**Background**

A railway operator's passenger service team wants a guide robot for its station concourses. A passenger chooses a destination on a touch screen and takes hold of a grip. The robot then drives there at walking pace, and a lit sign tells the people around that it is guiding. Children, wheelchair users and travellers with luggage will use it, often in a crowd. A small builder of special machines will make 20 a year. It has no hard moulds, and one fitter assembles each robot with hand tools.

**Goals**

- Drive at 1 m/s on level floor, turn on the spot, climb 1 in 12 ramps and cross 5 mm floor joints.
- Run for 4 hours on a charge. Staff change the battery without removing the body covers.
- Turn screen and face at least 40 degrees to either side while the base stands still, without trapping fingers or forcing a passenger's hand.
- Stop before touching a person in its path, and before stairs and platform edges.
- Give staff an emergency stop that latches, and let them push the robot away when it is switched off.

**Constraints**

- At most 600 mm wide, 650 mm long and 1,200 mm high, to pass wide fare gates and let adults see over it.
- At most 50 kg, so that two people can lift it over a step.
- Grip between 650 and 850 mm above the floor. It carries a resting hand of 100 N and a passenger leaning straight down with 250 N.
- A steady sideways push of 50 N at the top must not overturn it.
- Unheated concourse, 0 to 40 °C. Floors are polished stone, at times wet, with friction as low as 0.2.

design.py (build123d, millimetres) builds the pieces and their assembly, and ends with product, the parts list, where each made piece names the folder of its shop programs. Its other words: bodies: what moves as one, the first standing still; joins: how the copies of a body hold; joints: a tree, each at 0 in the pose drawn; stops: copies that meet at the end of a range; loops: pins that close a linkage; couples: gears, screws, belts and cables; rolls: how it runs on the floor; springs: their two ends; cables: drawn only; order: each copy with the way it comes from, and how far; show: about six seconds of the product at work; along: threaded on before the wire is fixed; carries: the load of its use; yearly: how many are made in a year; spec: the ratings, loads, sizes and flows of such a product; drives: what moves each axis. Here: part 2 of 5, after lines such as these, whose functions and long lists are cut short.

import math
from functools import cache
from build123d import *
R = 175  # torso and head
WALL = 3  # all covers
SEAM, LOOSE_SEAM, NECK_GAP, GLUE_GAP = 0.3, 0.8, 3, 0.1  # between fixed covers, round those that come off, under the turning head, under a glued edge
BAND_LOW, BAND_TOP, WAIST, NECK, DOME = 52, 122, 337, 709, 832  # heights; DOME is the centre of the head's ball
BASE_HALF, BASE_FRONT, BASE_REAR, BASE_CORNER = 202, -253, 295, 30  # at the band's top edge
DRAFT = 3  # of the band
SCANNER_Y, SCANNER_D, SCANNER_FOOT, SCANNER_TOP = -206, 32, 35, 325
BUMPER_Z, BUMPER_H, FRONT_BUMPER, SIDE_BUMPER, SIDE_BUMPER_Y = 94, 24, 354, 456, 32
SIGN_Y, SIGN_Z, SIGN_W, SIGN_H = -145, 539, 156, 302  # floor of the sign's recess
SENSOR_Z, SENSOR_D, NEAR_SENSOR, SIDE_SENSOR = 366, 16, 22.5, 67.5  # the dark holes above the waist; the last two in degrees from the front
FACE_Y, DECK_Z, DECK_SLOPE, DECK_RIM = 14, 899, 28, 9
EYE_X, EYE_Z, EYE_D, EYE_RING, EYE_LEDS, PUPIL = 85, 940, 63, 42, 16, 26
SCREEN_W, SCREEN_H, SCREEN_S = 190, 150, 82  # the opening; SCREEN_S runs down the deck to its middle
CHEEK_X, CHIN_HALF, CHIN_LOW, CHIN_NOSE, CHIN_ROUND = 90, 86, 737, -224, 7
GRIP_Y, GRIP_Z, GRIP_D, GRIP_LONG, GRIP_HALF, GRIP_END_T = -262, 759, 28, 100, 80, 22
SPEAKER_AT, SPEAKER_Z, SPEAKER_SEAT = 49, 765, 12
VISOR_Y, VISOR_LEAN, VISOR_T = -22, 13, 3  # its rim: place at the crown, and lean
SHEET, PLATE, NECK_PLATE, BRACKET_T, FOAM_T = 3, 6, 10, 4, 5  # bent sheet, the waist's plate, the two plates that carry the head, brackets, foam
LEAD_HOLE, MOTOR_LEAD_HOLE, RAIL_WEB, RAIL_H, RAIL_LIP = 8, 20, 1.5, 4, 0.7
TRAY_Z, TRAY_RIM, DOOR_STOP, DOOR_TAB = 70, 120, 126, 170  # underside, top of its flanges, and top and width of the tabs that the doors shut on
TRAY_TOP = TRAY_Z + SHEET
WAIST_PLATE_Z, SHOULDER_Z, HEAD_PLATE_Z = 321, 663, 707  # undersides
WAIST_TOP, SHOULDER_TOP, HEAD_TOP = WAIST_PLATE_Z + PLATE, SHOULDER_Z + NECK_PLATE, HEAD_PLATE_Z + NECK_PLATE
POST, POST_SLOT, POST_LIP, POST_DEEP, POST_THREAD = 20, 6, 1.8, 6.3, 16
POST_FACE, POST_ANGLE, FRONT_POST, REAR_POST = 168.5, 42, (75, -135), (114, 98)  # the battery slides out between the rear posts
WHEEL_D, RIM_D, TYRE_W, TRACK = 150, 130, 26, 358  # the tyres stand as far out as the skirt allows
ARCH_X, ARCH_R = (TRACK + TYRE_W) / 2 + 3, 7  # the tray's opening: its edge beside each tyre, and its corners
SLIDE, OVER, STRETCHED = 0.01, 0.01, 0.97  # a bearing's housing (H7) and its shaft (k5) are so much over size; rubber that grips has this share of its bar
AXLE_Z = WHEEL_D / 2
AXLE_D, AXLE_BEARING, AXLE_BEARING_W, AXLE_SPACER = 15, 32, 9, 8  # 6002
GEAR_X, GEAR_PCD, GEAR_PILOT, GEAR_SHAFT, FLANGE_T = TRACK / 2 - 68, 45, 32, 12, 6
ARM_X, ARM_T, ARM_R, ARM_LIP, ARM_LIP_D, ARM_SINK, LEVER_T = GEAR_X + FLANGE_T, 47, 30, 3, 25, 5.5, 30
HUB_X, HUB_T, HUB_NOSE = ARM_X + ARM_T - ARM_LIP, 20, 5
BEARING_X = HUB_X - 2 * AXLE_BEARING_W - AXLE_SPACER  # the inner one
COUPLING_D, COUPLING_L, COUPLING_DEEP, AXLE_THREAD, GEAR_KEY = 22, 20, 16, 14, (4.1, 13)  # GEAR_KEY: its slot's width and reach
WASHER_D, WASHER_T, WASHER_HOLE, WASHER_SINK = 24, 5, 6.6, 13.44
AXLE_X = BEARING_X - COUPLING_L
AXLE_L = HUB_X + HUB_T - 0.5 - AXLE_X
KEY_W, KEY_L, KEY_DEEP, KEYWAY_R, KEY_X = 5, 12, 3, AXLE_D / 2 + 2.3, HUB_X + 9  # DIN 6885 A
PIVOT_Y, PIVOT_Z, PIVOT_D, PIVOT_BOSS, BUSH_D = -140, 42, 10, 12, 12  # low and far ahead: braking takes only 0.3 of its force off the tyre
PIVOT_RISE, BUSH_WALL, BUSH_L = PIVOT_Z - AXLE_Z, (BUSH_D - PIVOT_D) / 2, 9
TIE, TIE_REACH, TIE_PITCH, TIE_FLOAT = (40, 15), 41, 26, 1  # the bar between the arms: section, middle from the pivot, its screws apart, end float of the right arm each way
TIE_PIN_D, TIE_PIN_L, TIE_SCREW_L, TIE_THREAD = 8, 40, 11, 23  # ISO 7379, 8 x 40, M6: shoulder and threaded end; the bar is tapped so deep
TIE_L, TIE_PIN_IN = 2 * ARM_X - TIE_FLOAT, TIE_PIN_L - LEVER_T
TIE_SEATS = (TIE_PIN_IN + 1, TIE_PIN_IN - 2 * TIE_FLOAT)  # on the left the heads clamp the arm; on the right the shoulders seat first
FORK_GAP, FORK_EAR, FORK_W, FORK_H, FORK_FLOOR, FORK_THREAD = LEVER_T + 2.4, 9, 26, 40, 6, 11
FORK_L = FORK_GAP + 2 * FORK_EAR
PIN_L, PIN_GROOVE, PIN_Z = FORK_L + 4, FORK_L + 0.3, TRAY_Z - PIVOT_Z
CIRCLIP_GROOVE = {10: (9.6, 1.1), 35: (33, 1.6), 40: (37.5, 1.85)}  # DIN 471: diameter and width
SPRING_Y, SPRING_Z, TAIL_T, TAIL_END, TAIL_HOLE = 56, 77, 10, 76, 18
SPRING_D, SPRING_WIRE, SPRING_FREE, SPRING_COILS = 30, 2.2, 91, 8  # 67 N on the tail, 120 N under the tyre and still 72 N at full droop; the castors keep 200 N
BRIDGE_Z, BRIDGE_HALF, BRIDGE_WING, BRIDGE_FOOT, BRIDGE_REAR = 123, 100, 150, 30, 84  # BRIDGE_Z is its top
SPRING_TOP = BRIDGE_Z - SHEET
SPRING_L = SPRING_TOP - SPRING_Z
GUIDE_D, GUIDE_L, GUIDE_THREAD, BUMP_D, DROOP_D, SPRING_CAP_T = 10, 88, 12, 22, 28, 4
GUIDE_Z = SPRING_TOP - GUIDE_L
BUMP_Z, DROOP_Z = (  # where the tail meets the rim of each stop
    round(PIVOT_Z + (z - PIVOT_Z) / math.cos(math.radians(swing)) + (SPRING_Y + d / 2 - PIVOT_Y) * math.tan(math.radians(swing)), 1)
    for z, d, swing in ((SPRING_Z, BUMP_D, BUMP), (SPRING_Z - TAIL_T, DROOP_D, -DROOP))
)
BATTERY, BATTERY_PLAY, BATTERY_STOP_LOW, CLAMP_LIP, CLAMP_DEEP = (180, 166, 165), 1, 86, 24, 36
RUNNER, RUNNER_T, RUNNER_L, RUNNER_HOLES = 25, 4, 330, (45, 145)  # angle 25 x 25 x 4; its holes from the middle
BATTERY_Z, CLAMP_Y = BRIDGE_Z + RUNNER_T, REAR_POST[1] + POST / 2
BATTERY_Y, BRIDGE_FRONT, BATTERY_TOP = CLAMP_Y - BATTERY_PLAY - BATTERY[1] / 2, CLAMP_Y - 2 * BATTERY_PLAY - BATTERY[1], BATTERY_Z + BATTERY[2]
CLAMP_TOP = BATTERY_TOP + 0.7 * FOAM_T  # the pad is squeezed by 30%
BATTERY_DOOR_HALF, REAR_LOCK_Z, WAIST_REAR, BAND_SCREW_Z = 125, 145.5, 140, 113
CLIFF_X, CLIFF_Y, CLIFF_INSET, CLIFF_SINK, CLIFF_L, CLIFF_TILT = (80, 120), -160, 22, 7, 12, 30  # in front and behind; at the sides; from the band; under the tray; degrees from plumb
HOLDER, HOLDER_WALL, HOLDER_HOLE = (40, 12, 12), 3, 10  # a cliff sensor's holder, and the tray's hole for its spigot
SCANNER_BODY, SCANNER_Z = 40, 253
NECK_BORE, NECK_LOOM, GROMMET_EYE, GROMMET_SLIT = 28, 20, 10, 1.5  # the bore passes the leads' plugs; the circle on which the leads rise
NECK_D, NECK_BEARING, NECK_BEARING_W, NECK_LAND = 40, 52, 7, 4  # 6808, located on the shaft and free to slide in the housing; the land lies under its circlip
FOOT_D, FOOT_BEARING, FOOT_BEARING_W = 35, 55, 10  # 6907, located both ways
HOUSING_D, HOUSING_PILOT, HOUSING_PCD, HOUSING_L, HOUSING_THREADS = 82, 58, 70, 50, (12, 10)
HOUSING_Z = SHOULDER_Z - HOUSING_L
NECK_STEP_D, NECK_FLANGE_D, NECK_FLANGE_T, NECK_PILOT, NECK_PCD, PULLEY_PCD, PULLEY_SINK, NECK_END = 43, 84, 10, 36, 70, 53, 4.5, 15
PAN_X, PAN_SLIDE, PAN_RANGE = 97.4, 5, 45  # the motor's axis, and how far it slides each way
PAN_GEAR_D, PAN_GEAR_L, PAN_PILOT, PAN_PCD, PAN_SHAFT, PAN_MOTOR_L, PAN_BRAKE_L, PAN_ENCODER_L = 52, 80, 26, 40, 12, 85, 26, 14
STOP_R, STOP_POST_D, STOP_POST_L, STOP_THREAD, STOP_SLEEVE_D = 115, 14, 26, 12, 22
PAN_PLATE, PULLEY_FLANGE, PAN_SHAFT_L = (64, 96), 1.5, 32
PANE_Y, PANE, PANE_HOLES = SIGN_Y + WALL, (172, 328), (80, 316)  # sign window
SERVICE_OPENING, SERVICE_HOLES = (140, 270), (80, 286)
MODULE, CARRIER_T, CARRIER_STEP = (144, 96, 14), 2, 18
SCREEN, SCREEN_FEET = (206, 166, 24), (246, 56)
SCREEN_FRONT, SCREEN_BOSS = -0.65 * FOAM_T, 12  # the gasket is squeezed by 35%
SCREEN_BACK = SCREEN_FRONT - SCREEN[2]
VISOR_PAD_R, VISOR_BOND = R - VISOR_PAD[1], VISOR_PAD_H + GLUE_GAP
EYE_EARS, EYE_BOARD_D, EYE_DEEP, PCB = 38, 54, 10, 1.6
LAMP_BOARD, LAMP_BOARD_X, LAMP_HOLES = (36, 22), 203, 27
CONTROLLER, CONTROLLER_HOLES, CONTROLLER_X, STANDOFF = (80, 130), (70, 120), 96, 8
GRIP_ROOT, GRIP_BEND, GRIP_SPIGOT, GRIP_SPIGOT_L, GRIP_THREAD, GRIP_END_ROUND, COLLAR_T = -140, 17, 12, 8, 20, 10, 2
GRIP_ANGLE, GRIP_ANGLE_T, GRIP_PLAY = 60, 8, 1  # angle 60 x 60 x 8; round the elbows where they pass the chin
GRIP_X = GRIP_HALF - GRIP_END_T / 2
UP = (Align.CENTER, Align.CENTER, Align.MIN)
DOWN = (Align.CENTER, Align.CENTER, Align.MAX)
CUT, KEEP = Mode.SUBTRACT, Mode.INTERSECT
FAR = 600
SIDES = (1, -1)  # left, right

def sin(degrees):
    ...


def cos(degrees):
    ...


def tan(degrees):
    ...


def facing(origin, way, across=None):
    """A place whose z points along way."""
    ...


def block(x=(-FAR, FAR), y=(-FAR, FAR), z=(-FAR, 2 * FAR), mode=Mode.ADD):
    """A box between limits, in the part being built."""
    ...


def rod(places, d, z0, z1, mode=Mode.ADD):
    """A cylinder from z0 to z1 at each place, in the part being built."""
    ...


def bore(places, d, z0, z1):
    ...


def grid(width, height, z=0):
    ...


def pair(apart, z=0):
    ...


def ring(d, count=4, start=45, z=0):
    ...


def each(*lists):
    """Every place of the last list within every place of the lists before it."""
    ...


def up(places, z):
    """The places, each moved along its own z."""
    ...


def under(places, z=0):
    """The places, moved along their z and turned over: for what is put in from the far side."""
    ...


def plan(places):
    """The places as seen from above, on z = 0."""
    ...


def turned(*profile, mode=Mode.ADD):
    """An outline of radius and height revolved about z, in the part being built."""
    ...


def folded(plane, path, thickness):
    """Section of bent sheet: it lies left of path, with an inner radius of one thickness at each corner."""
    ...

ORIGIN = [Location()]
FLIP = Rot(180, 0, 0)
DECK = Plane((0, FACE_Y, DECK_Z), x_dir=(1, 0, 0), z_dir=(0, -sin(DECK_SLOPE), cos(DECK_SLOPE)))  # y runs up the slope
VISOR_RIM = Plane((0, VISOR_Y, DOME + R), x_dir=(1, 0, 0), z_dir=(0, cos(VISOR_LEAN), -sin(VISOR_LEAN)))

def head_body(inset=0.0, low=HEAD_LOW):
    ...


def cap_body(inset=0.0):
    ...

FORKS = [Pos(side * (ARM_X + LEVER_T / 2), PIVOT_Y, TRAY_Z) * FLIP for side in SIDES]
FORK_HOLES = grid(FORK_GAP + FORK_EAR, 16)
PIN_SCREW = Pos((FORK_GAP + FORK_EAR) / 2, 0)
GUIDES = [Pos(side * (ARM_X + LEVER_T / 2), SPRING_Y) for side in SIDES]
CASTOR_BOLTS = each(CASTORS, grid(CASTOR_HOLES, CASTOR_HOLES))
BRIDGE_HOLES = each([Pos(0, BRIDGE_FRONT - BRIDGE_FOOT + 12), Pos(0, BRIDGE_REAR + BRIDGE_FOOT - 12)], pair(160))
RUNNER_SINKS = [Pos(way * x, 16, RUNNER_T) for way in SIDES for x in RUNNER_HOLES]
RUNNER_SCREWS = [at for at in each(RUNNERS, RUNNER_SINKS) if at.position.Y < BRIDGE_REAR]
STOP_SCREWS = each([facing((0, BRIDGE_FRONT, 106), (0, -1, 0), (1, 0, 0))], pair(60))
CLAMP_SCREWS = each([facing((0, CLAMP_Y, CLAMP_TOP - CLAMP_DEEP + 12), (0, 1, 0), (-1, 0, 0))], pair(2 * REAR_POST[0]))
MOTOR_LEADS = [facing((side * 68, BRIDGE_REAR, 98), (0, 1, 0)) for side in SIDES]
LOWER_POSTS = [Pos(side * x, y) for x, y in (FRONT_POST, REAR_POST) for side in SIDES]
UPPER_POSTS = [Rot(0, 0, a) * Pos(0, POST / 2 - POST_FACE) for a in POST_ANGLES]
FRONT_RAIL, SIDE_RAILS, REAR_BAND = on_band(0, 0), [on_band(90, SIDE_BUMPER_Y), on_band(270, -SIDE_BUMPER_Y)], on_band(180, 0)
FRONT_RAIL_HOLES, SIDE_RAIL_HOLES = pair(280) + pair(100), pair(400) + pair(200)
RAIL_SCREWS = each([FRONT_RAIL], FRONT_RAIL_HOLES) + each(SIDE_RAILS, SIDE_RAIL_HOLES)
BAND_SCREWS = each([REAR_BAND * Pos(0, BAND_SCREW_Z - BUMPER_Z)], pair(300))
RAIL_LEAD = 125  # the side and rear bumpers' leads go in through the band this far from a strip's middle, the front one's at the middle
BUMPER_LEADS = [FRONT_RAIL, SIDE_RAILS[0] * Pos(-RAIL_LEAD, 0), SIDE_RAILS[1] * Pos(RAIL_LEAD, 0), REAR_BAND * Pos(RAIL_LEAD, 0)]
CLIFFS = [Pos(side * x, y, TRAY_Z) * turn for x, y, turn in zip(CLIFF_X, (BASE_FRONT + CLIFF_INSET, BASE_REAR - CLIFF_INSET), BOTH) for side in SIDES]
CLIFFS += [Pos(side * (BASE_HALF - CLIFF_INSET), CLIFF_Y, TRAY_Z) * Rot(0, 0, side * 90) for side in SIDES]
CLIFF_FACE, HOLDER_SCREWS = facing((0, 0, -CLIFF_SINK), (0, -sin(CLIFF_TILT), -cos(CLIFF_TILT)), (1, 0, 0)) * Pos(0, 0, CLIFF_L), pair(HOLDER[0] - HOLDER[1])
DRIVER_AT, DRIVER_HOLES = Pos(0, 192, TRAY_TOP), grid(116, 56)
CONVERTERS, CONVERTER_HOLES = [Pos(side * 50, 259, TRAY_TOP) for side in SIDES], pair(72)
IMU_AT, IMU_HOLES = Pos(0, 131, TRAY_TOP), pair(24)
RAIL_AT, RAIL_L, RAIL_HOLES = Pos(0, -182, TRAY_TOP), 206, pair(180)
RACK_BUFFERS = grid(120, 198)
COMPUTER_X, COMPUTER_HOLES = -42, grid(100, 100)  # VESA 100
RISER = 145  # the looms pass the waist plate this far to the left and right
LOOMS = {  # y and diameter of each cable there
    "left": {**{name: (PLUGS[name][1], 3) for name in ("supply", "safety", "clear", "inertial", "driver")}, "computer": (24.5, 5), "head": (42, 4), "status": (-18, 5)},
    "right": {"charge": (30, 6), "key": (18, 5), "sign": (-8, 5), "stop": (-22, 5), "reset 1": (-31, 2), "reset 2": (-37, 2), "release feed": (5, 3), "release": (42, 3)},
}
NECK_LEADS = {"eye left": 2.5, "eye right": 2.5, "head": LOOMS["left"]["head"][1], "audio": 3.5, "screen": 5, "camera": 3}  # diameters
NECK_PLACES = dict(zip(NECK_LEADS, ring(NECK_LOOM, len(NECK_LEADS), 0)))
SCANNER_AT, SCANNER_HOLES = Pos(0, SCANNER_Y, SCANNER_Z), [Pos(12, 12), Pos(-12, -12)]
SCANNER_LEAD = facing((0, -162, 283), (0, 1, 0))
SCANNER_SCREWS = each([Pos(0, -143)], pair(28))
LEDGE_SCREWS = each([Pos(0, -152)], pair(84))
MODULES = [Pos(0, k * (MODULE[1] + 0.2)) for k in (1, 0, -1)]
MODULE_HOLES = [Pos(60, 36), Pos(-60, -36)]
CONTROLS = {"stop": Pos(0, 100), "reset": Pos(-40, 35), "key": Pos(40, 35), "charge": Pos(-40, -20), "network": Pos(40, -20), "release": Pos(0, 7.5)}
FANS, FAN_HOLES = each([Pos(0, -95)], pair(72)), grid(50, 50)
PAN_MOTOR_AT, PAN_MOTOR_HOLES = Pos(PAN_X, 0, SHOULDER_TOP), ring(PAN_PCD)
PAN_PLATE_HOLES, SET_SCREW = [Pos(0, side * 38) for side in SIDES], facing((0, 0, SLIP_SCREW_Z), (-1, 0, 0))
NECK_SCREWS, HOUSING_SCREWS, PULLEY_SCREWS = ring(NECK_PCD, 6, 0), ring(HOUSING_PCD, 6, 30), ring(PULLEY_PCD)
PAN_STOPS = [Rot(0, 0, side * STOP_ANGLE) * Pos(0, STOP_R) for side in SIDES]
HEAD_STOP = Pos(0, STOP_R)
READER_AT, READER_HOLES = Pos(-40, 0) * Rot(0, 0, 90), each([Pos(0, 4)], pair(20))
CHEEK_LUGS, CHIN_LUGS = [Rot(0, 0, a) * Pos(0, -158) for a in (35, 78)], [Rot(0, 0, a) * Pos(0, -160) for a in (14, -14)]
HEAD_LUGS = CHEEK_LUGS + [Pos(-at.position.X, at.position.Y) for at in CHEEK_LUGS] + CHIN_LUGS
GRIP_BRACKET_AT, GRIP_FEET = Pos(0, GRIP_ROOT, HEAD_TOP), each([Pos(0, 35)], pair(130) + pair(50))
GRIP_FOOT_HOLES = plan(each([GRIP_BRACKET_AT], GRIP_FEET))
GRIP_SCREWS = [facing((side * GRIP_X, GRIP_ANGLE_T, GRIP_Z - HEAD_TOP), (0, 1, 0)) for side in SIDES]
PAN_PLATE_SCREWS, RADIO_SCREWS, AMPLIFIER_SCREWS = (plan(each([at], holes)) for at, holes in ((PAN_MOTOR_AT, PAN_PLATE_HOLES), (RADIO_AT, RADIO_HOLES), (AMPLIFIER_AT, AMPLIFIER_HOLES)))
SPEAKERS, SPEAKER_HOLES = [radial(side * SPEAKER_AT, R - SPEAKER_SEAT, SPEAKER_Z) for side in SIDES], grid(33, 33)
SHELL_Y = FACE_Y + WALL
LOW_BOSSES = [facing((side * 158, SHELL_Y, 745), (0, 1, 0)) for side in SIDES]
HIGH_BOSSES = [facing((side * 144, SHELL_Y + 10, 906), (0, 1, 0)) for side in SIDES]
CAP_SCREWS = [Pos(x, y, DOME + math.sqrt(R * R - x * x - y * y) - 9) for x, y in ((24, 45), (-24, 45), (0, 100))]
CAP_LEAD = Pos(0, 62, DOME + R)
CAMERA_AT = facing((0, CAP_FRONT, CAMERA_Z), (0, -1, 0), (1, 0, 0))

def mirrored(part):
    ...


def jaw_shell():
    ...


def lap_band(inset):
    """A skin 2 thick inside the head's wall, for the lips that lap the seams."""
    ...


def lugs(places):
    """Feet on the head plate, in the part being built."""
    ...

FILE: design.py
@cache
def make_cheek_left():
    top = DECK.offset(-DECK_RIM - SEAM)
    grille = [Pos()] + [at for k in range(1, 5) for at in ring(9 * k, 6 * k, 0)]

    def lap(inset, rise, back):
        with BuildPart() as strip:
            block((CHEEK_X + 8, FAR), (-FAR, SHELL_Y + back))
            split(bisect_by=top.offset(rise), keep=Keep.BOTTOM)
            with BuildPart(mode=CUT):
                block(y=(-FAR, SHELL_Y - 6))
                split(bisect_by=top.offset(-6), keep=Keep.BOTTOM)
            add(lap_band(inset), mode=KEEP)
        return strip.part

    with BuildPart() as inside:  # the speaker's seat and the rear shell's boss
        with Locations(SPEAKERS[0]):
            Box(42, 42, SPEAKER_SEAT, align=UP)
        bore(SPEAKERS[:1], 39, 0, SPEAKER_SEAT)
        rod(LOW_BOSSES[:1], 11, -14, 0)
        with Locations(LOW_BOSSES[0].position + (10, -7, 0)):
            Box(20, 14, 5)
        add(head_body(1), mode=KEEP)
    with BuildPart() as cheek:
        add(jaw_shell())
        block((CHEEK_X + SEAM, FAR), mode=KEEP)
        split(bisect_by=top, keep=Keep.BOTTOM)
        add([lap(1, 0, 0), lap(WALL + SEAM, 4, 5), inside.part])
        lugs(CHEEK_LUGS)
        bore(each(SPEAKERS[:1], grille), 2.2, SPEAKER_SEAT - 6, SPEAKER_SEAT + 2)
        bore(each(SPEAKERS[:1], SPEAKER_HOLES), 2.3, 0, 9)
        bore(LOW_BOSSES[:1], 5, -8, 0)
    return cheek.part


@cache
def make_cheek_right():
    return mirrored(make_cheek_left())


@cache
def make_head_shell():
    """The back of the head."""
    with BuildPart() as inside:
        rod(LOW_BOSSES + HIGH_BOSSES, 12, 0, 90)
        rod(CAP_SCREWS, 11, 0, 15)
        add(head_body(1), mode=KEEP)
    with BuildPart() as shell:
        add(head_body())
        add(head_body(WALL, NECK), mode=CUT)
        block(y=(SHELL_Y + SEAM, FAR), mode=KEEP)
        add(inside.part)
        bore(LOW_BOSSES + HIGH_BOSSES, 8.4, 4, 100)
        bore(LOW_BOSSES + HIGH_BOSSES, 4.8, 0, 4)
        bore(CAP_SCREWS, 4, 0, 15)
        bore([CAP_LEAD], 20, -30, 0)  # passes the camera's USB plug
    return shell.part


@cache
def make_cap():
    with BuildPart() as inside:
        rod(CAP_SCREWS, 9, 0, 90)
        rod([CAMERA_AT], 19, -14, 0)
        add(cap_body(1), mode=KEEP)
    with BuildPart() as cap:
        add(cap_body())
        add(cap_body(2.5), mode=CUT)
        add(inside.part)
        add(head_body(), mode=CUT)
        bore([facing((0, 0, DOME), (0, -1, 0))], 2 * (R + SEAM), -SHELL_Y - SEAM, 30)  # clear of visor and face
        bore(CAP_SCREWS, 2.8, 0, 22)
        bore([CAMERA_AT], 14.2, -14, -2.5)
        bore([CAMERA_AT], 8, -3, 1)
    return cap.part


@cache
def make_visor():
    """A clear brim that carries the dome forward over the eyes."""
    with BuildPart() as visor:
        with Locations((0, 0, DOME)):
            Sphere(R, rotation=(90, 0, 0))
            Sphere(R - VISOR_T, rotation=(90, 0, 0), mode=CUT)
        block(y=(-FAR, FACE_Y - VISOR_BOND), mode=KEEP)
        split(bisect_by=DECK.offset(VISOR_BOND))
        split(bisect_by=VISOR_RIM)
    return visor.part


@cache
def make_eye_lens():
    with BuildPart() as lens:
        rod(ORIGIN, EYE_D - 0.3, 0, WALL)
        bore(ring(EYE_RING, EYE_LEDS, 0), 4.4, 0, WALL)
        bore(ORIGIN, PUPIL, 0, WALL)
    return lens.part


@cache
def make_light_guide():
    """Sixteen pegs lead the light of the LEDs through the blue lens."""
    with BuildPart() as guide:
        rod(ORIGIN, EYE_RING + 8, -3, 0)
        rod(ring(EYE_RING, EYE_LEDS, 0), 4, 0, WALL)
    return guide.part


@cache
def make_pupil():
    with BuildPart() as pupil:
        rod(ORIGIN, PUPIL - 0.3, 0, WALL)
    return pupil.part


@cache
def make_sign_window():
    with BuildPart() as window:
        with BuildSketch():
            RectangleRounded(*PANE, 4)
        extrude(amount=WALL)
        bore(grid(*PANE_HOLES), 5, 0, WALL)
    return window.part


def rail_outline():
    """The safety edge's carrier profile: a channel with two lips, behind which the strip's foot snaps."""
    half = BUMPER_H / 2
    wall, lip = half - RAIL_WEB, half - RAIL_WEB - RAIL_LIP
    side = [(half, 0), (half, RAIL_H), (lip, RAIL_H), (lip, RAIL_H - 1), (wall, RAIL_H - 1), (wall, RAIL_WEB)]
    return side + [(-y, z) for y, z in side[::-1]]


def rail(length, holes, lead):
    with BuildPart() as channel:
        with BuildSketch(Plane.YZ):
            Polygon(*rail_outline(), align=None)
        extrude(amount=length / 2, both=True)
        bore(holes, 4.5, 0, 2)
        bore(lead, 6, 0, 2)
    return channel.part


@cache
def make_front_rail():
    return rail(FRONT_BUMPER, FRONT_RAIL_HOLES, ORIGIN)


@cache
def make_side_rail():
    return rail(SIDE_BUMPER, SIDE_RAIL_HOLES, pair(2 * RAIL_LEAD))


@cache
def make_grip_end():
    """An elbow; turned over, it is the other one."""
    with BuildPart() as end:
        with BuildLine() as path:
            RadiusArc((0, 0), (GRIP_BEND, GRIP_BEND), -GRIP_BEND)
            Line((GRIP_BEND, GRIP_BEND), (GRIP_BEND, GRIP_ROOT - GRIP_Y))
        with BuildSketch(Plane.YZ):
            RectangleRounded(GRIP_END_T, GRIP_END_T, GRIP_END_ROUND)
        sweep(path=path.line)
        bore([facing((0, 0, 0), (1, 0, 0))], GRIP_SPIGOT, -1, GRIP_SPIGOT_L + 1)
        bore([facing((GRIP_BEND, GRIP_ROOT - GRIP_Y, 0), (0, -1, 0))], 6, 0, GRIP_THREAD)  # M6
    return end.part


@cache
def make_grip_bar():
    half, r, spigot = GRIP_X - GRIP_BEND, GRIP_END_T / 2, GRIP_SPIGOT / 2 - 0.04
    end = half + GRIP_SPIGOT_L
    side = [(0, end), (spigot - 0.5, end), (spigot, end - 0.5), (spigot, half), (r - 0.5, half), (r, half - 0.5)]
    with BuildPart() as bar:
        turned(*side, *[(x, -z) for x, z in side[::-1]])
    return bar.part


def tube(outer, inner, length):
    with BuildPart() as piece:
        rod(ORIGIN, outer, 0, length)
        bore(ORIGIN, inner, 0, length)
    return piece.part


@cache
def make_grip_sleeve():
    return tube(GRIP_D, STRETCHED * GRIP_END_T, GRIP_LONG)


@cache
def make_grip_collar():
    """Closes each end of the sleeve, with a short finger guard that hangs under it."""
    with BuildPart() as collar:
        with BuildSketch() as outline:
            r, tip, drop = GRIP_D / 2 + 0.5, 4, 18
            lean = math.degrees(math.asin((r - tip) / drop))
            Circle(r)
            with Locations((0, -drop)):
                Circle(tip)
            Polygon(*[(s * a * cos(lean), -y - a * sin(lean)) for s, a, y in ((1, r, 0), (-1, r, 0), (-1, tip, drop), (1, tip, drop))], align=None)
            Circle(GRIP_END_T / 2 + 0.1, mode=CUT)
        extrude(amount=COLLAR_T)
    return collar.part


# ---------------------------------------------------------------- Chassis and frame, all
def flange_path(low, high, rim):
    """The tray's outside from flange to flange, between two walls of the band; the flanges lean in as the band does."""
    inset = lambda z: WALL + 0.1 - (BAND_TOP - z) * tan(DRAFT)
    return [(low + inset(rim), rim), (low + inset(TRAY_Z), TRAY_Z), (high - inset(TRAY_Z), TRAY_Z), (high - inset(rim), rim)]


@cache
def make_chassis_tray():
    """The steel floor that carries all else. Each drive hangs under it and goes in and out through it from below."""
    corner, inner, outer = BASE_CORNER + 3, ARM_X - 5, ARCH_X
    with BuildPart() as tray:
        extrude(folded(Plane.XZ.offset(-(BASE_FRONT + BASE_REAR) / 2), flange_path(-BASE_HALF, BASE_HALF, TRAY_RIM), SHEET), (BASE_REAR - BASE_FRONT) / 2 - corner, both=True)
        extrude(folded(Plane.YZ, flange_path(BASE_FRONT, BASE_REAR, DOOR_STOP), SHEET), BASE_HALF - corner, both=True)
        with Locations(*each([FRONT_RAIL, REAR_BAND], pair(DOOR_TAB + 100))), Locations((0, TRAY_RIM - BUMPER_Z + 10)):  # leaves the doors' tabs
            Box(100, 20, 20, mode=CUT)
        with BuildSketch(Plane.XY.offset(TRAY_Z)) as openings:
            with Locations((0, WHEEL_D / 2 + 6)):
                Rectangle(TRACK, WHEEL_D / 2 + ARM_R + 18, align=(Align.CENTER, Align.MAX))  # motors, and a hand's way to their plugs
                with GridLocations(inner + outer, 0, 2, 1):
                    Rectangle(outer - inner, WHEEL_D + 31, align=(Align.CENTER, Align.MAX))  # arms and wheels
            fillet(openings.vertices(), ARCH_R)
        extrude(amount=SHEET, mode=CUT)
        floor = lambda places, d: bore(plan(places), d, TRAY_Z, TRAY_TOP)
        floor(CASTOR_BOLTS, 6.6)
        floor(LOWER_POSTS + each(FORKS, FORK_HOLES), 5.5)
        floor(each([DRIVER_AT], DRIVER_HOLES) + each(CONVERTERS, CONVERTER_HOLES) + each([IMU_AT], IMU_HOLES) + each(CLIFFS, HOLDER_SCREWS), 4.5)
        floor(CLIFFS, HOLDER_HOLE)
        floor(BRIDGE_HOLES + each([RAIL_AT], RAIL_HOLES), CLINCH[5][1])
        bore(RAIL_SCREWS + BAND_SCREWS, CLINCH[4][1], -8, 0)
        bore(BUMPER_LEADS, LEAD_HOLE, -8, 0)
    return tray.part


@cache
def make_cliff_holder():
    """Hangs under the tray behind the band; its spigot locates it and keeps the lead off the tray's edge."""
    with BuildPart() as holder:
        with BuildSketch():
            SlotOverall(*HOLDER[:2])
        extrude(amount=-HOLDER[2])
        rod([CLIFF_FACE], SENSOR_D + 2 * HOLDER_WALL, -CLIFF_L - 3 * CLIFF_SINK, 0)
        block(z=(0, FAR), mode=CUT)
        rod(ORIGIN, HOLDER_HOLE - 0.6, 0, SHEET + 2)
        chamfer(holder.edges().group_by(Axis.Z)[-1], 0.5)
        bore([CLIFF_FACE], SENSOR_D + 0.2, -CLIFF_L, 0)
        bore(ORIGIN, 5.5, -HOLDER[2], SHEET + 2)
        bore(HOLDER_SCREWS, 2.8, -HOLDER[2], 0)
    return holder.part


@cache
def make_battery_bridge():
    """Carries the battery over the motors and ties the two halves of the tray together; the wheels' springs bear under its wings."""
    front, rear = BRIDGE_FRONT + SHEET, BRIDGE_REAR - SHEET
    path = [(BRIDGE_FRONT - BRIDGE_FOOT, TRAY_TOP), (front, TRAY_TOP), (front, SPRING_TOP), (rear, SPRING_TOP), (rear, TRAY_TOP), (BRIDGE_REAR + BRIDGE_FOOT, TRAY_TOP)]
    with BuildPart() as bridge:
        extrude(folded(Plane.YZ, path, SHEET), BRIDGE_WING, both=True)
        for side in SIDES:
            block((side * BRIDGE_HALF, side * FAR), z=(TRAY_Z, BRIDGE_Z - 25), mode=CUT)
        bore(BRIDGE_HOLES, 6, TRAY_Z, TRAY_TOP + 5)
        bore(GUIDES, 5.5, SPRING_TOP, BRIDGE_Z)
        bore(plan(RUNNER_SCREWS), CLINCH[4][1], SPRING_TOP, BRIDGE_Z)
        bore(STOP_SCREWS, CLINCH[5][1], -SHEET, 0)
        bore(MOTOR_LEADS, MOTOR_LEAD_HOLE, -SHEET, 0)
    return bridge.part


def angle_bar(leg, wall, length):
    """A length of equal angle along x, its heel on the axis."""
    with BuildPart() as bar:
        with BuildSketch(Plane.YZ):
            Polygon((0, 0), (leg, 0), (leg, wall), (wall, wall), (wall, leg), (0, leg), align=None)
        extrude(amount=length / 2, both=True)
    return bar.part


def countersink(places, d, depth):
    """Holes for ISO 10642 screws of diameter d, whose heads lie flush at the places."""
    hole, sink = (d + 0.5) / 2, 1.12 * d
    bore(places, 2 * hole, -depth, 0)
    with Locations(*places):
        Cone(hole, sink, sink - hole, align=DOWN, mode=CUT)


@cache
def make_battery_runner():
    """The battery slides on two of these from the door to its stop; turned end for end, it is the other one."""
    with BuildPart() as runner:
        add(angle_bar(RUNNER, RUNNER_T, RUNNER_L))
        countersink(RUNNER_SINKS, 4, RUNNER_T)
    return runner.part


@cache
def make_battery_stop():
    """Screwed to the bridge's front leg; the battery slides freely under its lip."""
    top = BATTERY_TOP + BATTERY_PLAY
    with BuildPart() as stop:
        extrude(folded(Plane.YZ, [(BRIDGE_FRONT, BATTERY_STOP_LOW), (BRIDGE_FRONT, top), (BRIDGE_FRONT + CLAMP_LIP, top)], SHEET), 45, both=True)
        bore(STOP_SCREWS, 6, 0, SHEET)
    return stop.part


@cache
def make_battery_clamp():
    """Pushed down on the battery and screwed to the rear posts; with it off, nothing presses on the battery."""
    with BuildPart() as clamp:
        extrude(folded(Plane.YZ, [(CLAMP_Y - CLAMP_LIP, CLAMP_TOP), (CLAMP_Y, CLAMP_TOP), (CLAMP_Y, CLAMP_TOP - CLAMP_DEEP)], SHEET), REAR_POST[0] + POST / 2, both=True)
        for side in SIDES:
            block((side * BATTERY[0] / 2, side * FAR), z=(CLAMP_TOP - 12, FAR), mode=CUT)
        bore(CLAMP_SCREWS, 4.5, 0, SHEET)
    return clamp.part


@cache
def make_battery_pad():
    with BuildPart() as pad:
        with BuildSketch():
            RectangleRounded(86, CLAMP_LIP - 8, 2)
        extrude(amount=FOAM_T)
    return pad.part


def loom_grommet(side, cables):
    """Keeps the cables off the waist plate's edge and bears their weight; each is pushed in through a slit."""
    with BuildPart() as grommet:
        with BuildSketch():
            with Locations((side * (RISER + 4), 0)):
                RectangleRounded(24, 98, 3)
            for y, d in cables.values():
                with Locations((side * RISER, y)):
                    Circle(STRETCHED * d / 2, mode=CUT)
                with Locations((side * (RISER - 5), y)):
                    Rectangle(10, 1.5, mode=CUT)
        extrude(amount=SHEET)
    return grommet.part


@cache
def make_loom_grommet_left():
    return loom_grommet(1, LOOMS["left"])


@cache
def make_loom_grommet_right():
    return loom_grommet(-1, LOOMS["right"])


def post_outline():
    """20 x 20 slotted profile, slot 6."""
    half, lip, floor = POST / 2, POST / 2 - POST_LIP, POST / 2 - POST_DEEP
    side = [(half - 0.6, -half), (half, 0.6 - half), (half, -POST_SLOT / 2), (lip, -POST_SLOT / 2), (lip, -5.5), (lip - 1.5, -5.5), (floor, -2.5)]
    side += [(x, -y) for x, y in side[:1:-1]]
    return [(x * cos(a) - y * sin(a), x * sin(a) + y * cos(a)) for a in (0, 90, 180, 270) for x, y in side]

def post(length):
    with BuildPart() as profile:
        with BuildSketch():
            Polygon(*post_outline(), align=None)
            Circle(2.1, mode=CUT)
        extrude(amount=length)
        bore([Pos(), Pos(0, 0, length) * FLIP], 5, 0, POST_THREAD)  # M5
    return profile.part


@cache
def make_lower_post():
    return post(WAIST_PLATE_Z - TRAY_TOP)


@cache
def make_upper_post():
    return post(SHOULDER_Z - WAIST_TOP)


@cache
def make_waist_plate():
    with BuildPart() as plate:
        with BuildSketch():
            Circle(R - 4)
            RectangleRounded(150, 150, 20, mode=CUT)
            with Locations((125, 0), (-125, 0)):
                RectangleRounded(56, 110, 16, mode=CUT)
            with Locations((0, 135)):
                RectangleRounded(100, 40, 14, mode=CUT)
            with Locations((0, -122)):
                SlotOverall(50, 18, mode=CUT)
            with Locations((0, WAIST_REAR)):  # room for the battery door's lugs
                Rectangle(FAR, FAR, align=(Align.CENTER, Align.MIN), mode=CUT)
        extrude(amount=PLATE)
        bore(LOWER_POSTS + UPPER_POSTS, 5.5, 0, PLATE)
        bore(RACK_BUFFERS + SCANNER_SCREWS + LEDGE_SCREWS, 4, 0, PLATE)  # M4
    return plate.part


@cache
def make_shoulder_plate():
    with BuildPart() as plate:
        with BuildSketch():
            Circle(POST_FACE - 1)
            with Locations((0, 112 + 40), (0, -112 - 40)):
                RectangleRounded(178, 80, 12, mode=CUT)
            Circle(HOUSING_PILOT / 2 + 0.2, mode=CUT)
            with Locations((PAN_X, 0)):  # the motor slides in to take the belt, and out to tighten it
                SlotOverall(PAN_GEAR_D + 2 + 2 * PAN_SLIDE, PAN_GEAR_D + 2, mode=CUT)
        extrude(amount=NECK_PLATE)
        bore(UPPER_POSTS + HOUSING_SCREWS, 5.5, 0, NECK_PLATE)
        bore(RADIO_SCREWS, 4.5, 0, NECK_PLATE)
        bore(PAN_STOPS, 6.6, 0, NECK_PLATE)
        bore(PAN_PLATE_SCREWS, 5, 0, NECK_PLATE)  # M5
    return plate.part


@cache
def make_head_plate():
    with BuildPart() as plate:
        with BuildSketch():
            Circle(R - WALL - 1.5)
            with Locations((98, 30), (-98, 30)):
                RectangleRounded(76, 130, 30, mode=CUT)
        extrude(amount=NECK_PLATE)
        bore(ORIGIN, NECK_PILOT + 0.4, 0, NECK_PLATE)
        bore(NECK_SCREWS, 5.5, 0, NECK_PLATE)
        bore(AMPLIFIER_SCREWS, 4.5, 0, NECK_PLATE)
        bore(HEAD_LUGS, 4, 0, NECK_PLATE)  # M4
        bore(GRIP_FOOT_HOLES, 5, 0, NECK_PLATE)  # M5
        bore([HEAD_STOP], 6.6, 0, NECK_PLATE)
    return plate.part


@cache
def make_electronics_tray():
    with BuildPart() as tray:
        with BuildSketch() as outline:
            Rectangle(2 * CONTROLLER_X + CONTROLLER[0], 140)
            Rectangle(150, 218)
            fillet(outline.vertices(), 6)
            with Locations((COMPUTER_X, 0)):
                RectangleRounded(70, 70, 12, mode=CUT)
        extrude(amount=SHEET)
        bore(RACK_BUFFERS + each([Pos(COMPUTER_X, 0)], COMPUTER_HOLES), 4.5, 0, SHEET)
        bore(each([Pos(CONTROLLER_X, 0)], grid(*CONTROLLER_HOLES)), 3.4, 0, SHEET)
    return tray.part


@cache
def make_scanner_bracket():
    low, high = SCANNER_Z - BRACKET_T, WAIST_PLATE_Z - BRACKET_T
    with BuildPart() as bracket:
        extrude(folded(Plane.YZ, [(SCANNER_Y - 18, low), (-162, low), (-162, high), (-134, high)], BRACKET_T), 28, both=True)
        bore(each([SCANNER_AT], SCANNER_HOLES), 3.4, -BRACKET_T, 0)
        with BuildSketch(Plane.XY.offset(WAIST_PLATE_Z)), Locations(*SCANNER_SCREWS):
            SlotOverall(8, 4.5, rotation=90)
        extrude(amount=-BRACKET_T, mode=CUT)
        bore([SCANNER_LEAD], 14, -BRACKET_T, 0)
    return bracket.part


@cache
def make_sign_carrier():
    end, wall = PANE[1] / 2, 3 * MODULE[1] / 2 + 4
    with BuildPart() as carrier:
        extrude(folded(Plane.YZ, [(-end, 0), (-wall + CARRIER_T, 0), (-wall + CARRIER_T, CARRIER_STEP), (wall - CARRIER_T, CARRIER_STEP), (wall - CARRIER_T, 0), (end, 0)], CARRIER_T), MODULE[0] / 2, both=True)
        with BuildSketch(), Locations(*MODULES):
            RectangleRounded(96, 56, 8)
        extrude(amount=30, mode=CUT)
        bore(each(MODULES, MODULE_HOLES), 3.4, 0, 30)
        bore(grid(*PANE_HOLES), 4.2, 0, 5)
    return carrier.part


@cache
def make_service_plate():
    with BuildPart() as plate:
        with BuildSketch():
            RectangleRounded(SIGN_W - 2 * LOOSE_SEAM, SIGN_H - 2 * LOOSE_SEAM, 2)
            with Locations(*FANS):
                for x, length in ((0, 54), (8, 52), (-8, 52), (16, 42), (-16, 42), (24, 22), (-24, 22)):
                    with Locations((x, 0)):
                        SlotOverall(length, 4.5, rotation=90, mode=CUT)
        extrude(amount=SHEET)
        bore(list(CONTROLS.values()), 22.3, 0, SHEET)  # IEC 60947-5-1, 22 mm
        bore(each(FANS, FAN_HOLES), 5.2, 0, SHEET)
        bore(grid(*SERVICE_HOLES), 4.8, 0, SHEET)
    return plate.part


@cache
def make_screen_bracket():
    x, end, back, foot = SCREEN[0] / 2 + 6, SCREEN_FEET[0] / 2 + 8, SCREEN_BACK - SHEET, -SCREEN_BOSS - SHEET
    with BuildPart() as bracket:
        extrude(folded(Plane.XZ, [(-end, foot), (-x, foot), (-x, back), (x, back), (x, foot), (end, foot)], SHEET), 47, both=True)
        bore(grid(75, 75), 4.5, back, back + SHEET)  # VESA 75
        bore(grid(*SCREEN_FEET), 4.2, foot, foot + SHEET)
    return bracket.part


@cache
def make_screen_gasket():
    with BuildPart() as gasket:
        with BuildSketch():
            RectangleRounded(*SCREEN[:2], 4)
            RectangleRounded(SCREEN_W, SCREEN_H, 1.5, mode=CUT)
        extrude(amount=FOAM_T)
    return gasket.part


@cache
def make_grip_bracket():
    with BuildPart() as bracket:
        add(angle_bar(GRIP_ANGLE, GRIP_ANGLE_T, 2 * GRIP_HALF))
        bore(GRIP_FEET, 5.5, 0, GRIP_ANGLE_T)
        bore(GRIP_SCREWS, 6.6, -GRIP_ANGLE_T, 0)
    return bracket.part


# ---------------------------------------------------------------- Wheel drives, all
ARM_L, ARM_LEAN = math.hypot(PIVOT_Y, PIVOT_RISE), math.degrees(math.atan(PIVOT_RISE / PIVOT_Y))
TAIL_TOP = SPRING_Z - AXLE_Z
TIE_ON_ARM, TIE_HOLES = Pos(PIVOT_Y, PIVOT_RISE) * Rot(0, 0, ARM_LEAN) * Pos(TIE_REACH, 0), pair(TIE_PITCH)


def tie_seats(places, depth):
    """Holes H7 with a lead-in for the shoulders of ISO 7379 screws, in the part being built."""
    bore(places, TIE_PIN_D, -depth, 0)
    with Locations(*places):
        Cone(TIE_PIN_D / 2, TIE_PIN_D / 2 + 0.5, 0.5, align=DOWN, mode=CUT)


def arm_outline():
    """The left swing arm from outside: x rearward, y up, the axle at the origin."""
    with BuildSketch() as outline:
        with Locations((PIVOT_Y / 2, PIVOT_RISE / 2)):
            SlotCenterToCenter(ARM_L, 2 * PIVOT_BOSS, rotation=ARM_LEAN)
        with Locations((0, TAIL_TOP)):
            Rectangle(TAIL_END, TAIL_T, align=(Align.MIN, Align.MAX))
        Circle(ARM_R)
        fillet([v for v in outline.vertices() if abs(Vector(v).length - ARM_R) < 0.01 and abs(v.Y) > 0.01], 9)
        fillet(outline.vertices().group_by(Axis.X)[-1], 2)
    return outline.sketch


@cache
def make_swing_arm_left():
    with BuildPart() as arm:
        extrude(arm_outline(), LEVER_T)
        rod(ORIGIN, 2 * ARM_R, LEVER_T, ARM_T)
        bore(ORIGIN, AXLE_BEARING + SLIDE, 0, ARM_T - ARM_LIP)  # H7: the axle slides in with its two 6002, and the motor flange closes it
        bore(ORIGIN, ARM_LIP_D, 0, ARM_T)
        bore([(PIVOT_Y, PIVOT_RISE)], BUSH_D, 0, LEVER_T)  # H7
        Cone((AXLE_BEARING + SLIDE) / 2 + 0.5, (AXLE_BEARING + SLIDE) / 2, 0.5, align=UP, mode=CUT)  # lead-in
        with Locations((PIVOT_Y, PIVOT_RISE)), Locations(Pos(), Pos(0, 0, LEVER_T) * FLIP):  # clears the bend under each bush's flange
            Cone(BUSH_D / 2 + BUSH_WALL, BUSH_D / 2, BUSH_WALL, align=UP, mode=CUT)
        tie_seats(each([TIE_ON_ARM], up(TIE_HOLES, LEVER_T)), LEVER_T)
        bore(ring(GEAR_PCD), 5.5, 0, ARM_T)
        bore(ring(GEAR_PCD), 9.5, ARM_T - ARM_SINK, ARM_T)
        bore([facing((SPRING_Y, TAIL_TOP, LEVER_T / 2), (0, -1, 0))], TAIL_HOLE, 0, TAIL_T)
    return arm.part


@cache
def make_swing_arm_right():
    with BuildPart() as arm:
        add(make_swing_arm_left())
        mirror(about=Plane.XZ, mode=Mode.REPLACE)
    return arm.part


@cache
def make_tie_bar():
    """Bright flat bar that makes the two arms swing together: pushed sideways, the robot leans on the near tyre with both springs, and the far spring cannot lever it over."""
    with BuildPart() as bar:
        Box(*TIE, TIE_L, align=UP)
        for end, depth in zip((up(TIE_HOLES, TIE_L), under(TIE_HOLES)), TIE_SEATS):
            tie_seats(end, depth)
            bore(end, 6, -TIE_THREAD, 0)  # M6
    return bar.part


@cache
def make_pivot_block():
    with BuildPart() as fork:
        Box(FORK_L, FORK_W, FORK_H, align=UP)
        block((-FORK_GAP / 2, FORK_GAP / 2), z=(FORK_FLOOR, FORK_H), mode=CUT)
        bore([facing((0, 0, PIN_Z), (1, 0, 0))], PIVOT_D, -FORK_L, FORK_L)  # H7
        bore([PIN_SCREW], 4, PIN_Z, FORK_H)  # M4
        bore(FORK_HOLES, 5, 0, FORK_THREAD)  # M5
    return fork.part


@cache
def make_pivot_pin():
    r, (floor, wide) = PIVOT_D / 2 - 0.02, CIRCLIP_GROOVE[PIVOT_D]
    with BuildPart() as pin:
        turned((0, 3), (6.5, 3), (7, 2.5), (7, 0), (r, 0), (r, -PIN_GROOVE), (floor / 2, -PIN_GROOVE), (floor / 2, -PIN_GROOVE - wide), (r, -PIN_GROOVE - wide), (r, 0.5 - PIN_L), (r - 0.5, -PIN_L), (0, -PIN_L))
    return pin.part


@cache
def make_axle():
    head, r, hub = COUPLING_D / 2, AXLE_D / 2, HUB_X - AXLE_X
    with BuildPart() as axle:
        turned((0, 0), (head - 0.5, 0), (head, 0.5), (head, COUPLING_L - 1), (9.75, COUPLING_L - 1), (9.75, COUPLING_L), (r + OVER / 2, COUPLING_L), (r + OVER / 2, hub), (r - 0.015, hub + 1), (r - 0.015, AXLE_L - 0.5), (r - 0.5, AXLE_L), (0, AXLE_L))
        bore(ORIGIN, GEAR_SHAFT, 0, COUPLING_DEEP)  # takes the gearhead's shaft
        bore(ORIGIN, 6, AXLE_L - AXLE_THREAD, AXLE_L)  # M6
        with BuildSketch(Plane.YZ):  # slot for the gearhead's key
            SlotCenterToCenter(2 * GEAR_KEY[1], GEAR_KEY[0], rotation=90)
        extrude(amount=head, mode=CUT)
        with BuildSketch(Plane.YZ.offset(r - KEY_DEEP)), Locations((0, KEY_X - AXLE_X)):
            SlotOverall(KEY_L, KEY_W, rotation=90)
        extrude(amount=4, mode=CUT)
    return axle.part


@cache
def make_axle_spacer():
    return tube(19.5, AXLE_D + 0.2, AXLE_SPACER)


SPIGOT_END = BEARING_X - GEAR_X - 0.3  # the bearings have this much end float


@cache
def make_motor_flange():
    spigot = AXLE_BEARING / 2 - 0.025
    with BuildPart() as flange:
        turned((GEAR_PILOT / 2 + 0.5, 0), (ARM_R, 0), (ARM_R, FLANGE_T), (spigot, FLANGE_T), (spigot, SPIGOT_END - 0.5), (spigot - 0.5, SPIGOT_END), (ARM_LIP_D / 2, SPIGOT_END), (ARM_LIP_D / 2, 3.3), (GEAR_PILOT / 2, 3.3), (GEAR_PILOT / 2, 0.5))
        bore(ring(GEAR_PCD), 5.5, 0, FLANGE_T)
    return flange.part


WHEEL_HOLES, WHEEL_HOLE_D = ring(76, 6, 30), 25


@cache
def make_wheel_centre():
    r, outer = RIM_D / 2 - 0.05, HUB_NOSE + TYRE_W
    with BuildPart() as wheel:
        turned((AXLE_D / 2 + 0.5, 0), (10, 0), (11.5, 1.5), (11.5, HUB_NOSE), (r - 0.5, HUB_NOSE), (r, HUB_NOSE + 0.5), (r, outer - 0.5), (r - 0.5, outer), (r - 4.5, outer), (r - 5, outer - 0.5), (r - 5, HUB_T), (AXLE_D / 2, HUB_T), (AXLE_D / 2, 0.5))
        block((0, KEYWAY_R), (-KEY_W / 2, KEY_W / 2), mode=CUT)  # DIN 6885
        bore(WHEEL_HOLES, WHEEL_HOLE_D, 0, outer)
    return wheel.part


@cache
def make_wheel_washer():
    r, hole, sink = WASHER_D / 2, WASHER_HOLE / 2, WASHER_SINK / 2  # ISO 10642, M6
    with BuildPart() as washer:
        turned((hole, 0), (r, 0), (r, WASHER_T - 0.5), (r - 0.5, WASHER_T), (sink, WASHER_T), (hole, WASHER_T - sink + hole))
    return washer.part


@cache
def make_spring_guide():
    """Hangs under the bridge's wing. With the drives' plugs drawn and both guides' lower screws out, the arms swing down until the wheels clear the skirt."""
    with BuildPart() as guide:
        rod(ORIGIN, GUIDE_D, 0, GUIDE_L)
        bore([Pos(), Pos(0, 0, GUIDE_L) * FLIP], 5, 0, GUIDE_THREAD)  # M5
    return guide.part


@cache
def make_spring_cap():
    return tube(DROOP_D, 5.5, SPRING_CAP_T)


@cache
def make_wheel_spring():
    return tube(SPRING_D, SPRING_D - 2 * SPRING_WIRE, SPRING_L)


@cache
def make_bump_stop():
    return tube(BUMP_D, STRETCHED * GUIDE_D, SPRING_TOP - BUMP_Z)


@cache
def make_droop_stop():
    return tube(DROOP_D, STRETCHED * GUIDE_D, DROOP_Z - GUIDE_Z)


# ---------------------------------------------------------------- Neck, all
HOUSING_SEAT = FOOT_BEARING_W + 0.1  # the lower bearing has this much end float
HOUSING_TOP = HOUSING_L + NECK_PLATE - 1
NECK_BEARING_Z = HOUSING_TOP - NECK_BEARING_W - 1
NECK_CLIP_Z = NECK_BEARING_Z - CIRCLIP_GROOVE[NECK_D][1]


@cache
def make_neck_housing():
    r, low, high, pilot = HOUSING_D / 2, (FOOT_BEARING + SLIDE) / 2, (NECK_BEARING + SLIDE) / 2, HOUSING_PILOT / 2
    with BuildPart() as housing:
        turned((low + 0.5, 0), (r - 0.5, 0), (r, 0.5), (r, HOUSING_L), (pilot, HOUSING_L), (pilot, HOUSING_TOP - 0.5), (pilot - 0.5, HOUSING_TOP),
               (high + 0.5, HOUSING_TOP), (high, HOUSING_TOP - 0.5), (high, HOUSING_SEAT), (low, HOUSING_SEAT), (low, 0.5))  # both seats H7
        bore(HOUSING_SCREWS, 5, HOUSING_L - HOUSING_THREADS[0], HOUSING_L)  # M5
        bore(ring(HOUSING_PCD), 4, 0, HOUSING_THREADS[1])  # M4
    return housing.part


NECK_FLANGE_Z = HEAD_PLATE_Z - NECK_FLANGE_T - HOUSING_Z  # on the shaft, whose z = 0 is the lower bearing's underside


@cache
def make_neck_shaft():
    """Stepped, so that each bearing is pressed on for its own width only, and lies between its own shoulder and a circlip."""
    low, high, step, pilot = (FOOT_D + OVER) / 2, (NECK_D + OVER) / 2, NECK_STEP_D / 2 - 0.02, NECK_PILOT / 2
    end, relief, top = FOOT_D / 2 - 0.05, NECK_D / 2 - 0.5, NECK_FLANGE_Z + NECK_FLANGE_T
    floor, wide = CIRCLIP_GROOVE[FOOT_D]
    land, land_z, groove = NECK_D / 2 - 0.05, NECK_CLIP_Z - NECK_LAND, CIRCLIP_GROOVE[NECK_D][0] / 2
    with BuildPart() as shaft:
        turned((NECK_BORE / 2, -NECK_END), (end - 0.5, -NECK_END), (end, 0.5 - NECK_END), (end, -wide), (floor / 2, -wide), (floor / 2, 0), (low, 0), (low, FOOT_BEARING_W),
               (relief, FOOT_BEARING_W), (relief, land_z - 2), (land, land_z), (land, NECK_CLIP_Z), (groove, NECK_CLIP_Z), (groove, NECK_BEARING_Z),
               (high, NECK_BEARING_Z), (high, NECK_BEARING_Z + NECK_BEARING_W), (step, NECK_BEARING_Z + NECK_BEARING_W), (step, NECK_FLANGE_Z),
               (NECK_FLANGE_D / 2, NECK_FLANGE_Z), (NECK_FLANGE_D / 2, top), (pilot, top), (pilot, top + 4.5), (pilot - 0.5, top + 5), (NECK_BORE / 2 + 1, top + 5), (NECK_BORE / 2, top + 4))
        bore(NECK_SCREWS, 5, NECK_FLANGE_Z, top)  # M5
        bore(PULLEY_SCREWS, 4.5, NECK_FLANGE_Z, top)
        bore(PULLEY_SCREWS, 8, top - PULLEY_SINK, top)
    return shaft.part


@cache
def make_neck_grommet():
    """Grips each of the head's leads above the shaft, and takes its weight and twist; each is pushed in from the middle through a slit."""
    with BuildPart() as grommet:
        with BuildSketch():
            Circle(NECK_PCD / 2 - 5)
            Circle(GROMMET_EYE / 2, mode=CUT)
            for name, d in NECK_LEADS.items():
                with Locations(NECK_PLACES[name]):
                    Circle(STRETCHED * d / 2, mode=CUT)
                    Rectangle(NECK_LOOM / 2, GROMMET_SLIT, align=(Align.MAX, Align.CENTER), mode=CUT)
            Rectangle(NECK_PCD, GROMMET_SLIT, align=(Align.MIN, Align.CENTER), mode=CUT)
        extrude(amount=SHEET)
    return grommet.part


@cache
def make_stop_post():
    """One hangs under the head; past either end of the range it meets one that stands on the shoulder plate."""
    r = STOP_POST_D / 2
    with BuildPart() as stop:
        turned((0, 0), (r, 0), (r, STOP_POST_L - 1), (r - 1, STOP_POST_L), (0, STOP_POST_L))
        bore(ORIGIN, 6, 0, STOP_THREAD)  # M6
    return stop.part


@cache
def make_stop_sleeve():
    return tube(STOP_SLEEVE_D, STRETCHED * STOP_POST_D, STOP_POST_L - 1)


@cache
def make_pan_motor_plate():
    """Its slots give the belt 9 of slack, to go over the neck's pulley, and then let the motor slide out until it is tight."""
    with BuildPart() as plate:
        with BuildSketch():
            RectangleRounded(*PAN_PLATE, 5)
            Circle(PAN_PILOT / 2 + 0.1, mode=CUT)
            with Locations(*PAN_PLATE_HOLES):
                SlotCenterToCenter(2 * PAN_SLIDE, 5.5, mode=CUT)
        extrude(amount=BRACKET_T)
        countersink(up(PAN_MOTOR_HOLES, BRACKET_T), 4, BRACKET_T)
    return plate.part


@cache
def make_bearing_retainer():
    """Bears the lower bearing's outer ring, and carries the encoder's reader."""
    with BuildPart() as retainer:
        with BuildSketch() as outline:
            Circle(HOUSING_D / 2)
            with Locations((-30, 0)):
                RectangleRounded(44, 30, 4)
            Circle(FOOT_BEARING / 2 - 3, mode=CUT)
        extrude(amount=SHEET)
        bore(ring(HOUSING_PCD), 4.5, 0, SHEET)
        bore(each([READER_AT], READER_HOLES), 3.4, 0, SHEET)
    return retainer.part


# ---------------------------------------------------------------- Boards, all
@cache
def make_eye_board():
    with BuildPart() as board:
        with BuildSketch():
            Circle(EYE_BOARD_D / 2)
            SlotCenterToCenter(2 * EYE_EARS, 12)
        extrude(amount=PCB)
        bore(pair(2 * EYE_EARS), 3.2, 0, PCB)
    return board.part


def plain_board(size, holes):
    with BuildPart() as board:
        with BuildSketch():
            RectangleRounded(*size, 2)
        extrude(amount=PCB)
        bore(holes, 3.2, 0, PCB)
    return board.part


@cache
def make_lamp_board():
    return plain_board(LAMP_BOARD, pair(LAMP_HOLES))


@cache
def make_controller_board():
    return plain_board(CONTROLLER, grid(*CONTROLLER_HOLES))


# ---------------------------------------------------------------- Standard parts
HEADS = {"ISO4762": {3: (5.5, 3, 2.5), 4: (7, 4, 3), 5: (8.5, 5, 4), 6: (10, 6, 5)}, "ISO7380": {3: (5.7, 1.65, 2), 4: (7.6, 2.2, 2.5), 5: (9.5, 2.75, 3), 6: (10.5, 3.3, 4)}}  # across, high, key
CLINCH = {4: (7.9, 5.4), 5: (8.7, 6.4)}  # body, shank
LOCK_NUTS = {4: (7, 3.2, 5), 6: (10, 5.2, 7)}  # across flats, height of the hexagon and over all


@cache
def standard(name):
    """A screw, nut, washer or insert by its standard's name."""
    kind, size = name.split()
    d, length = [float(v) for v in (size.lstrip("M") + "x0").split("x")[:2]]
    r = d / 2
    with BuildPart() as part:
        if kind in HEADS:
            across, high, key = HEADS[kind][d]
            crown = [(across / 2, high - 0.1 * d), (across / 2 - 0.1 * d, high)] if kind == "ISO4762" else [(across / 2, 0.15 * high), (0.4 * across, 0.65 * high), (0.22 * across + 0.3, high)]
            turned((0, -length), (0.8 * r, -length), (r, 0.2 * r - length), (r, 0), (across / 2, 0), *crown, (0, high))
        elif kind == "ISO10642":
            high, key = 0, 0.62 * d
            turned((0, -length), (0.8 * r, -length), (r, 0.2 * r - length), (r, -0.62 * d), (1.12 * d, 0), (0, 0))
        elif kind == "ISO4026":
            high, key = 0, r
            rod(ORIGIN, d, -length, 0)
        elif kind == "TAPPING":
            high, key = 0.83 * d, 0.6 * d
            turned((0, -length), (0.2 * r, -length), (r, 0.8 * d - length), (r, 0), (0.95 * d, 0), (0.95 * d, 0.48 * d), (0.62 * d, high), (0, high))
        elif kind == "ISO10511":
            flats, hexagon, high = LOCK_NUTS[d]
            with BuildSketch():
                RegularPolygon(flats / 2, 6, major_radius=False)
            extrude(amount=hexagon)
            turned((0, hexagon), (0.47 * flats, hexagon), (0.4 * flats, high), (0, high))
        elif kind == "ISO7089":
            rod(ORIGIN, 2 * d, 0, 0.2 * d)
            bore(ORIGIN, d + 0.3, 0, 1)
        elif kind == "CLINCH":
            rod(ORIGIN, CLINCH[d][0], 0, 2)
            rod(ORIGIN, CLINCH[d][1], -0.9, 0)
        elif kind == "INSERT":
            rod(ORIGIN, d + 1, -length, 0)
        if kind in ("ISO10511", "CLINCH", "INSERT"):
            bore(ORIGIN, d, -10, 10)
        elif kind != "ISO7089":
            with BuildSketch(Plane.XY.offset(high)):
                RegularPolygon(key / 2, 6, major_radius=False)
            extrude(amount=-0.3 * d, mode=CUT)
    return part.part


@cache
def make_inner_ring(bore_d, shoulder, width):
    with BuildPart() as inner:
        add(tube(shoulder, bore_d, width))
        with Locations((0, 0, width / 2)):
            Torus(shoulder / 2 + 0.5, 1.25, mode=CUT)  # the race
    return inner.part


@cache
def make_outer_ring(outer, shoulder, width):
    with BuildPart() as rest:
        add(tube(outer, shoulder + 0.1, width))
        with Locations((0, 0, width / 2)):
            Torus(shoulder / 2 + 0.5, 1.2)
    return rest.part


@cache
def make_circlip(groove, wide, thick):
    with BuildPart() as clip:
        with BuildSketch():
            with Locations((0, 0.2 * wide)):
                Circle(groove / 2 + 0.8 * wide)
            with Locations((0, -groove / 2)):
                Rectangle(3.6 * wide, 2.4 * wide)
            Circle(groove / 2 + 1.25 * wide, mode=KEEP)
            Circle(groove / 2, mode=CUT)
            Rectangle(1.3 * wide, groove, align=(Align.CENTER, Align.MAX), mode=CUT)
        extrude(amount=thick)
    return clip.part
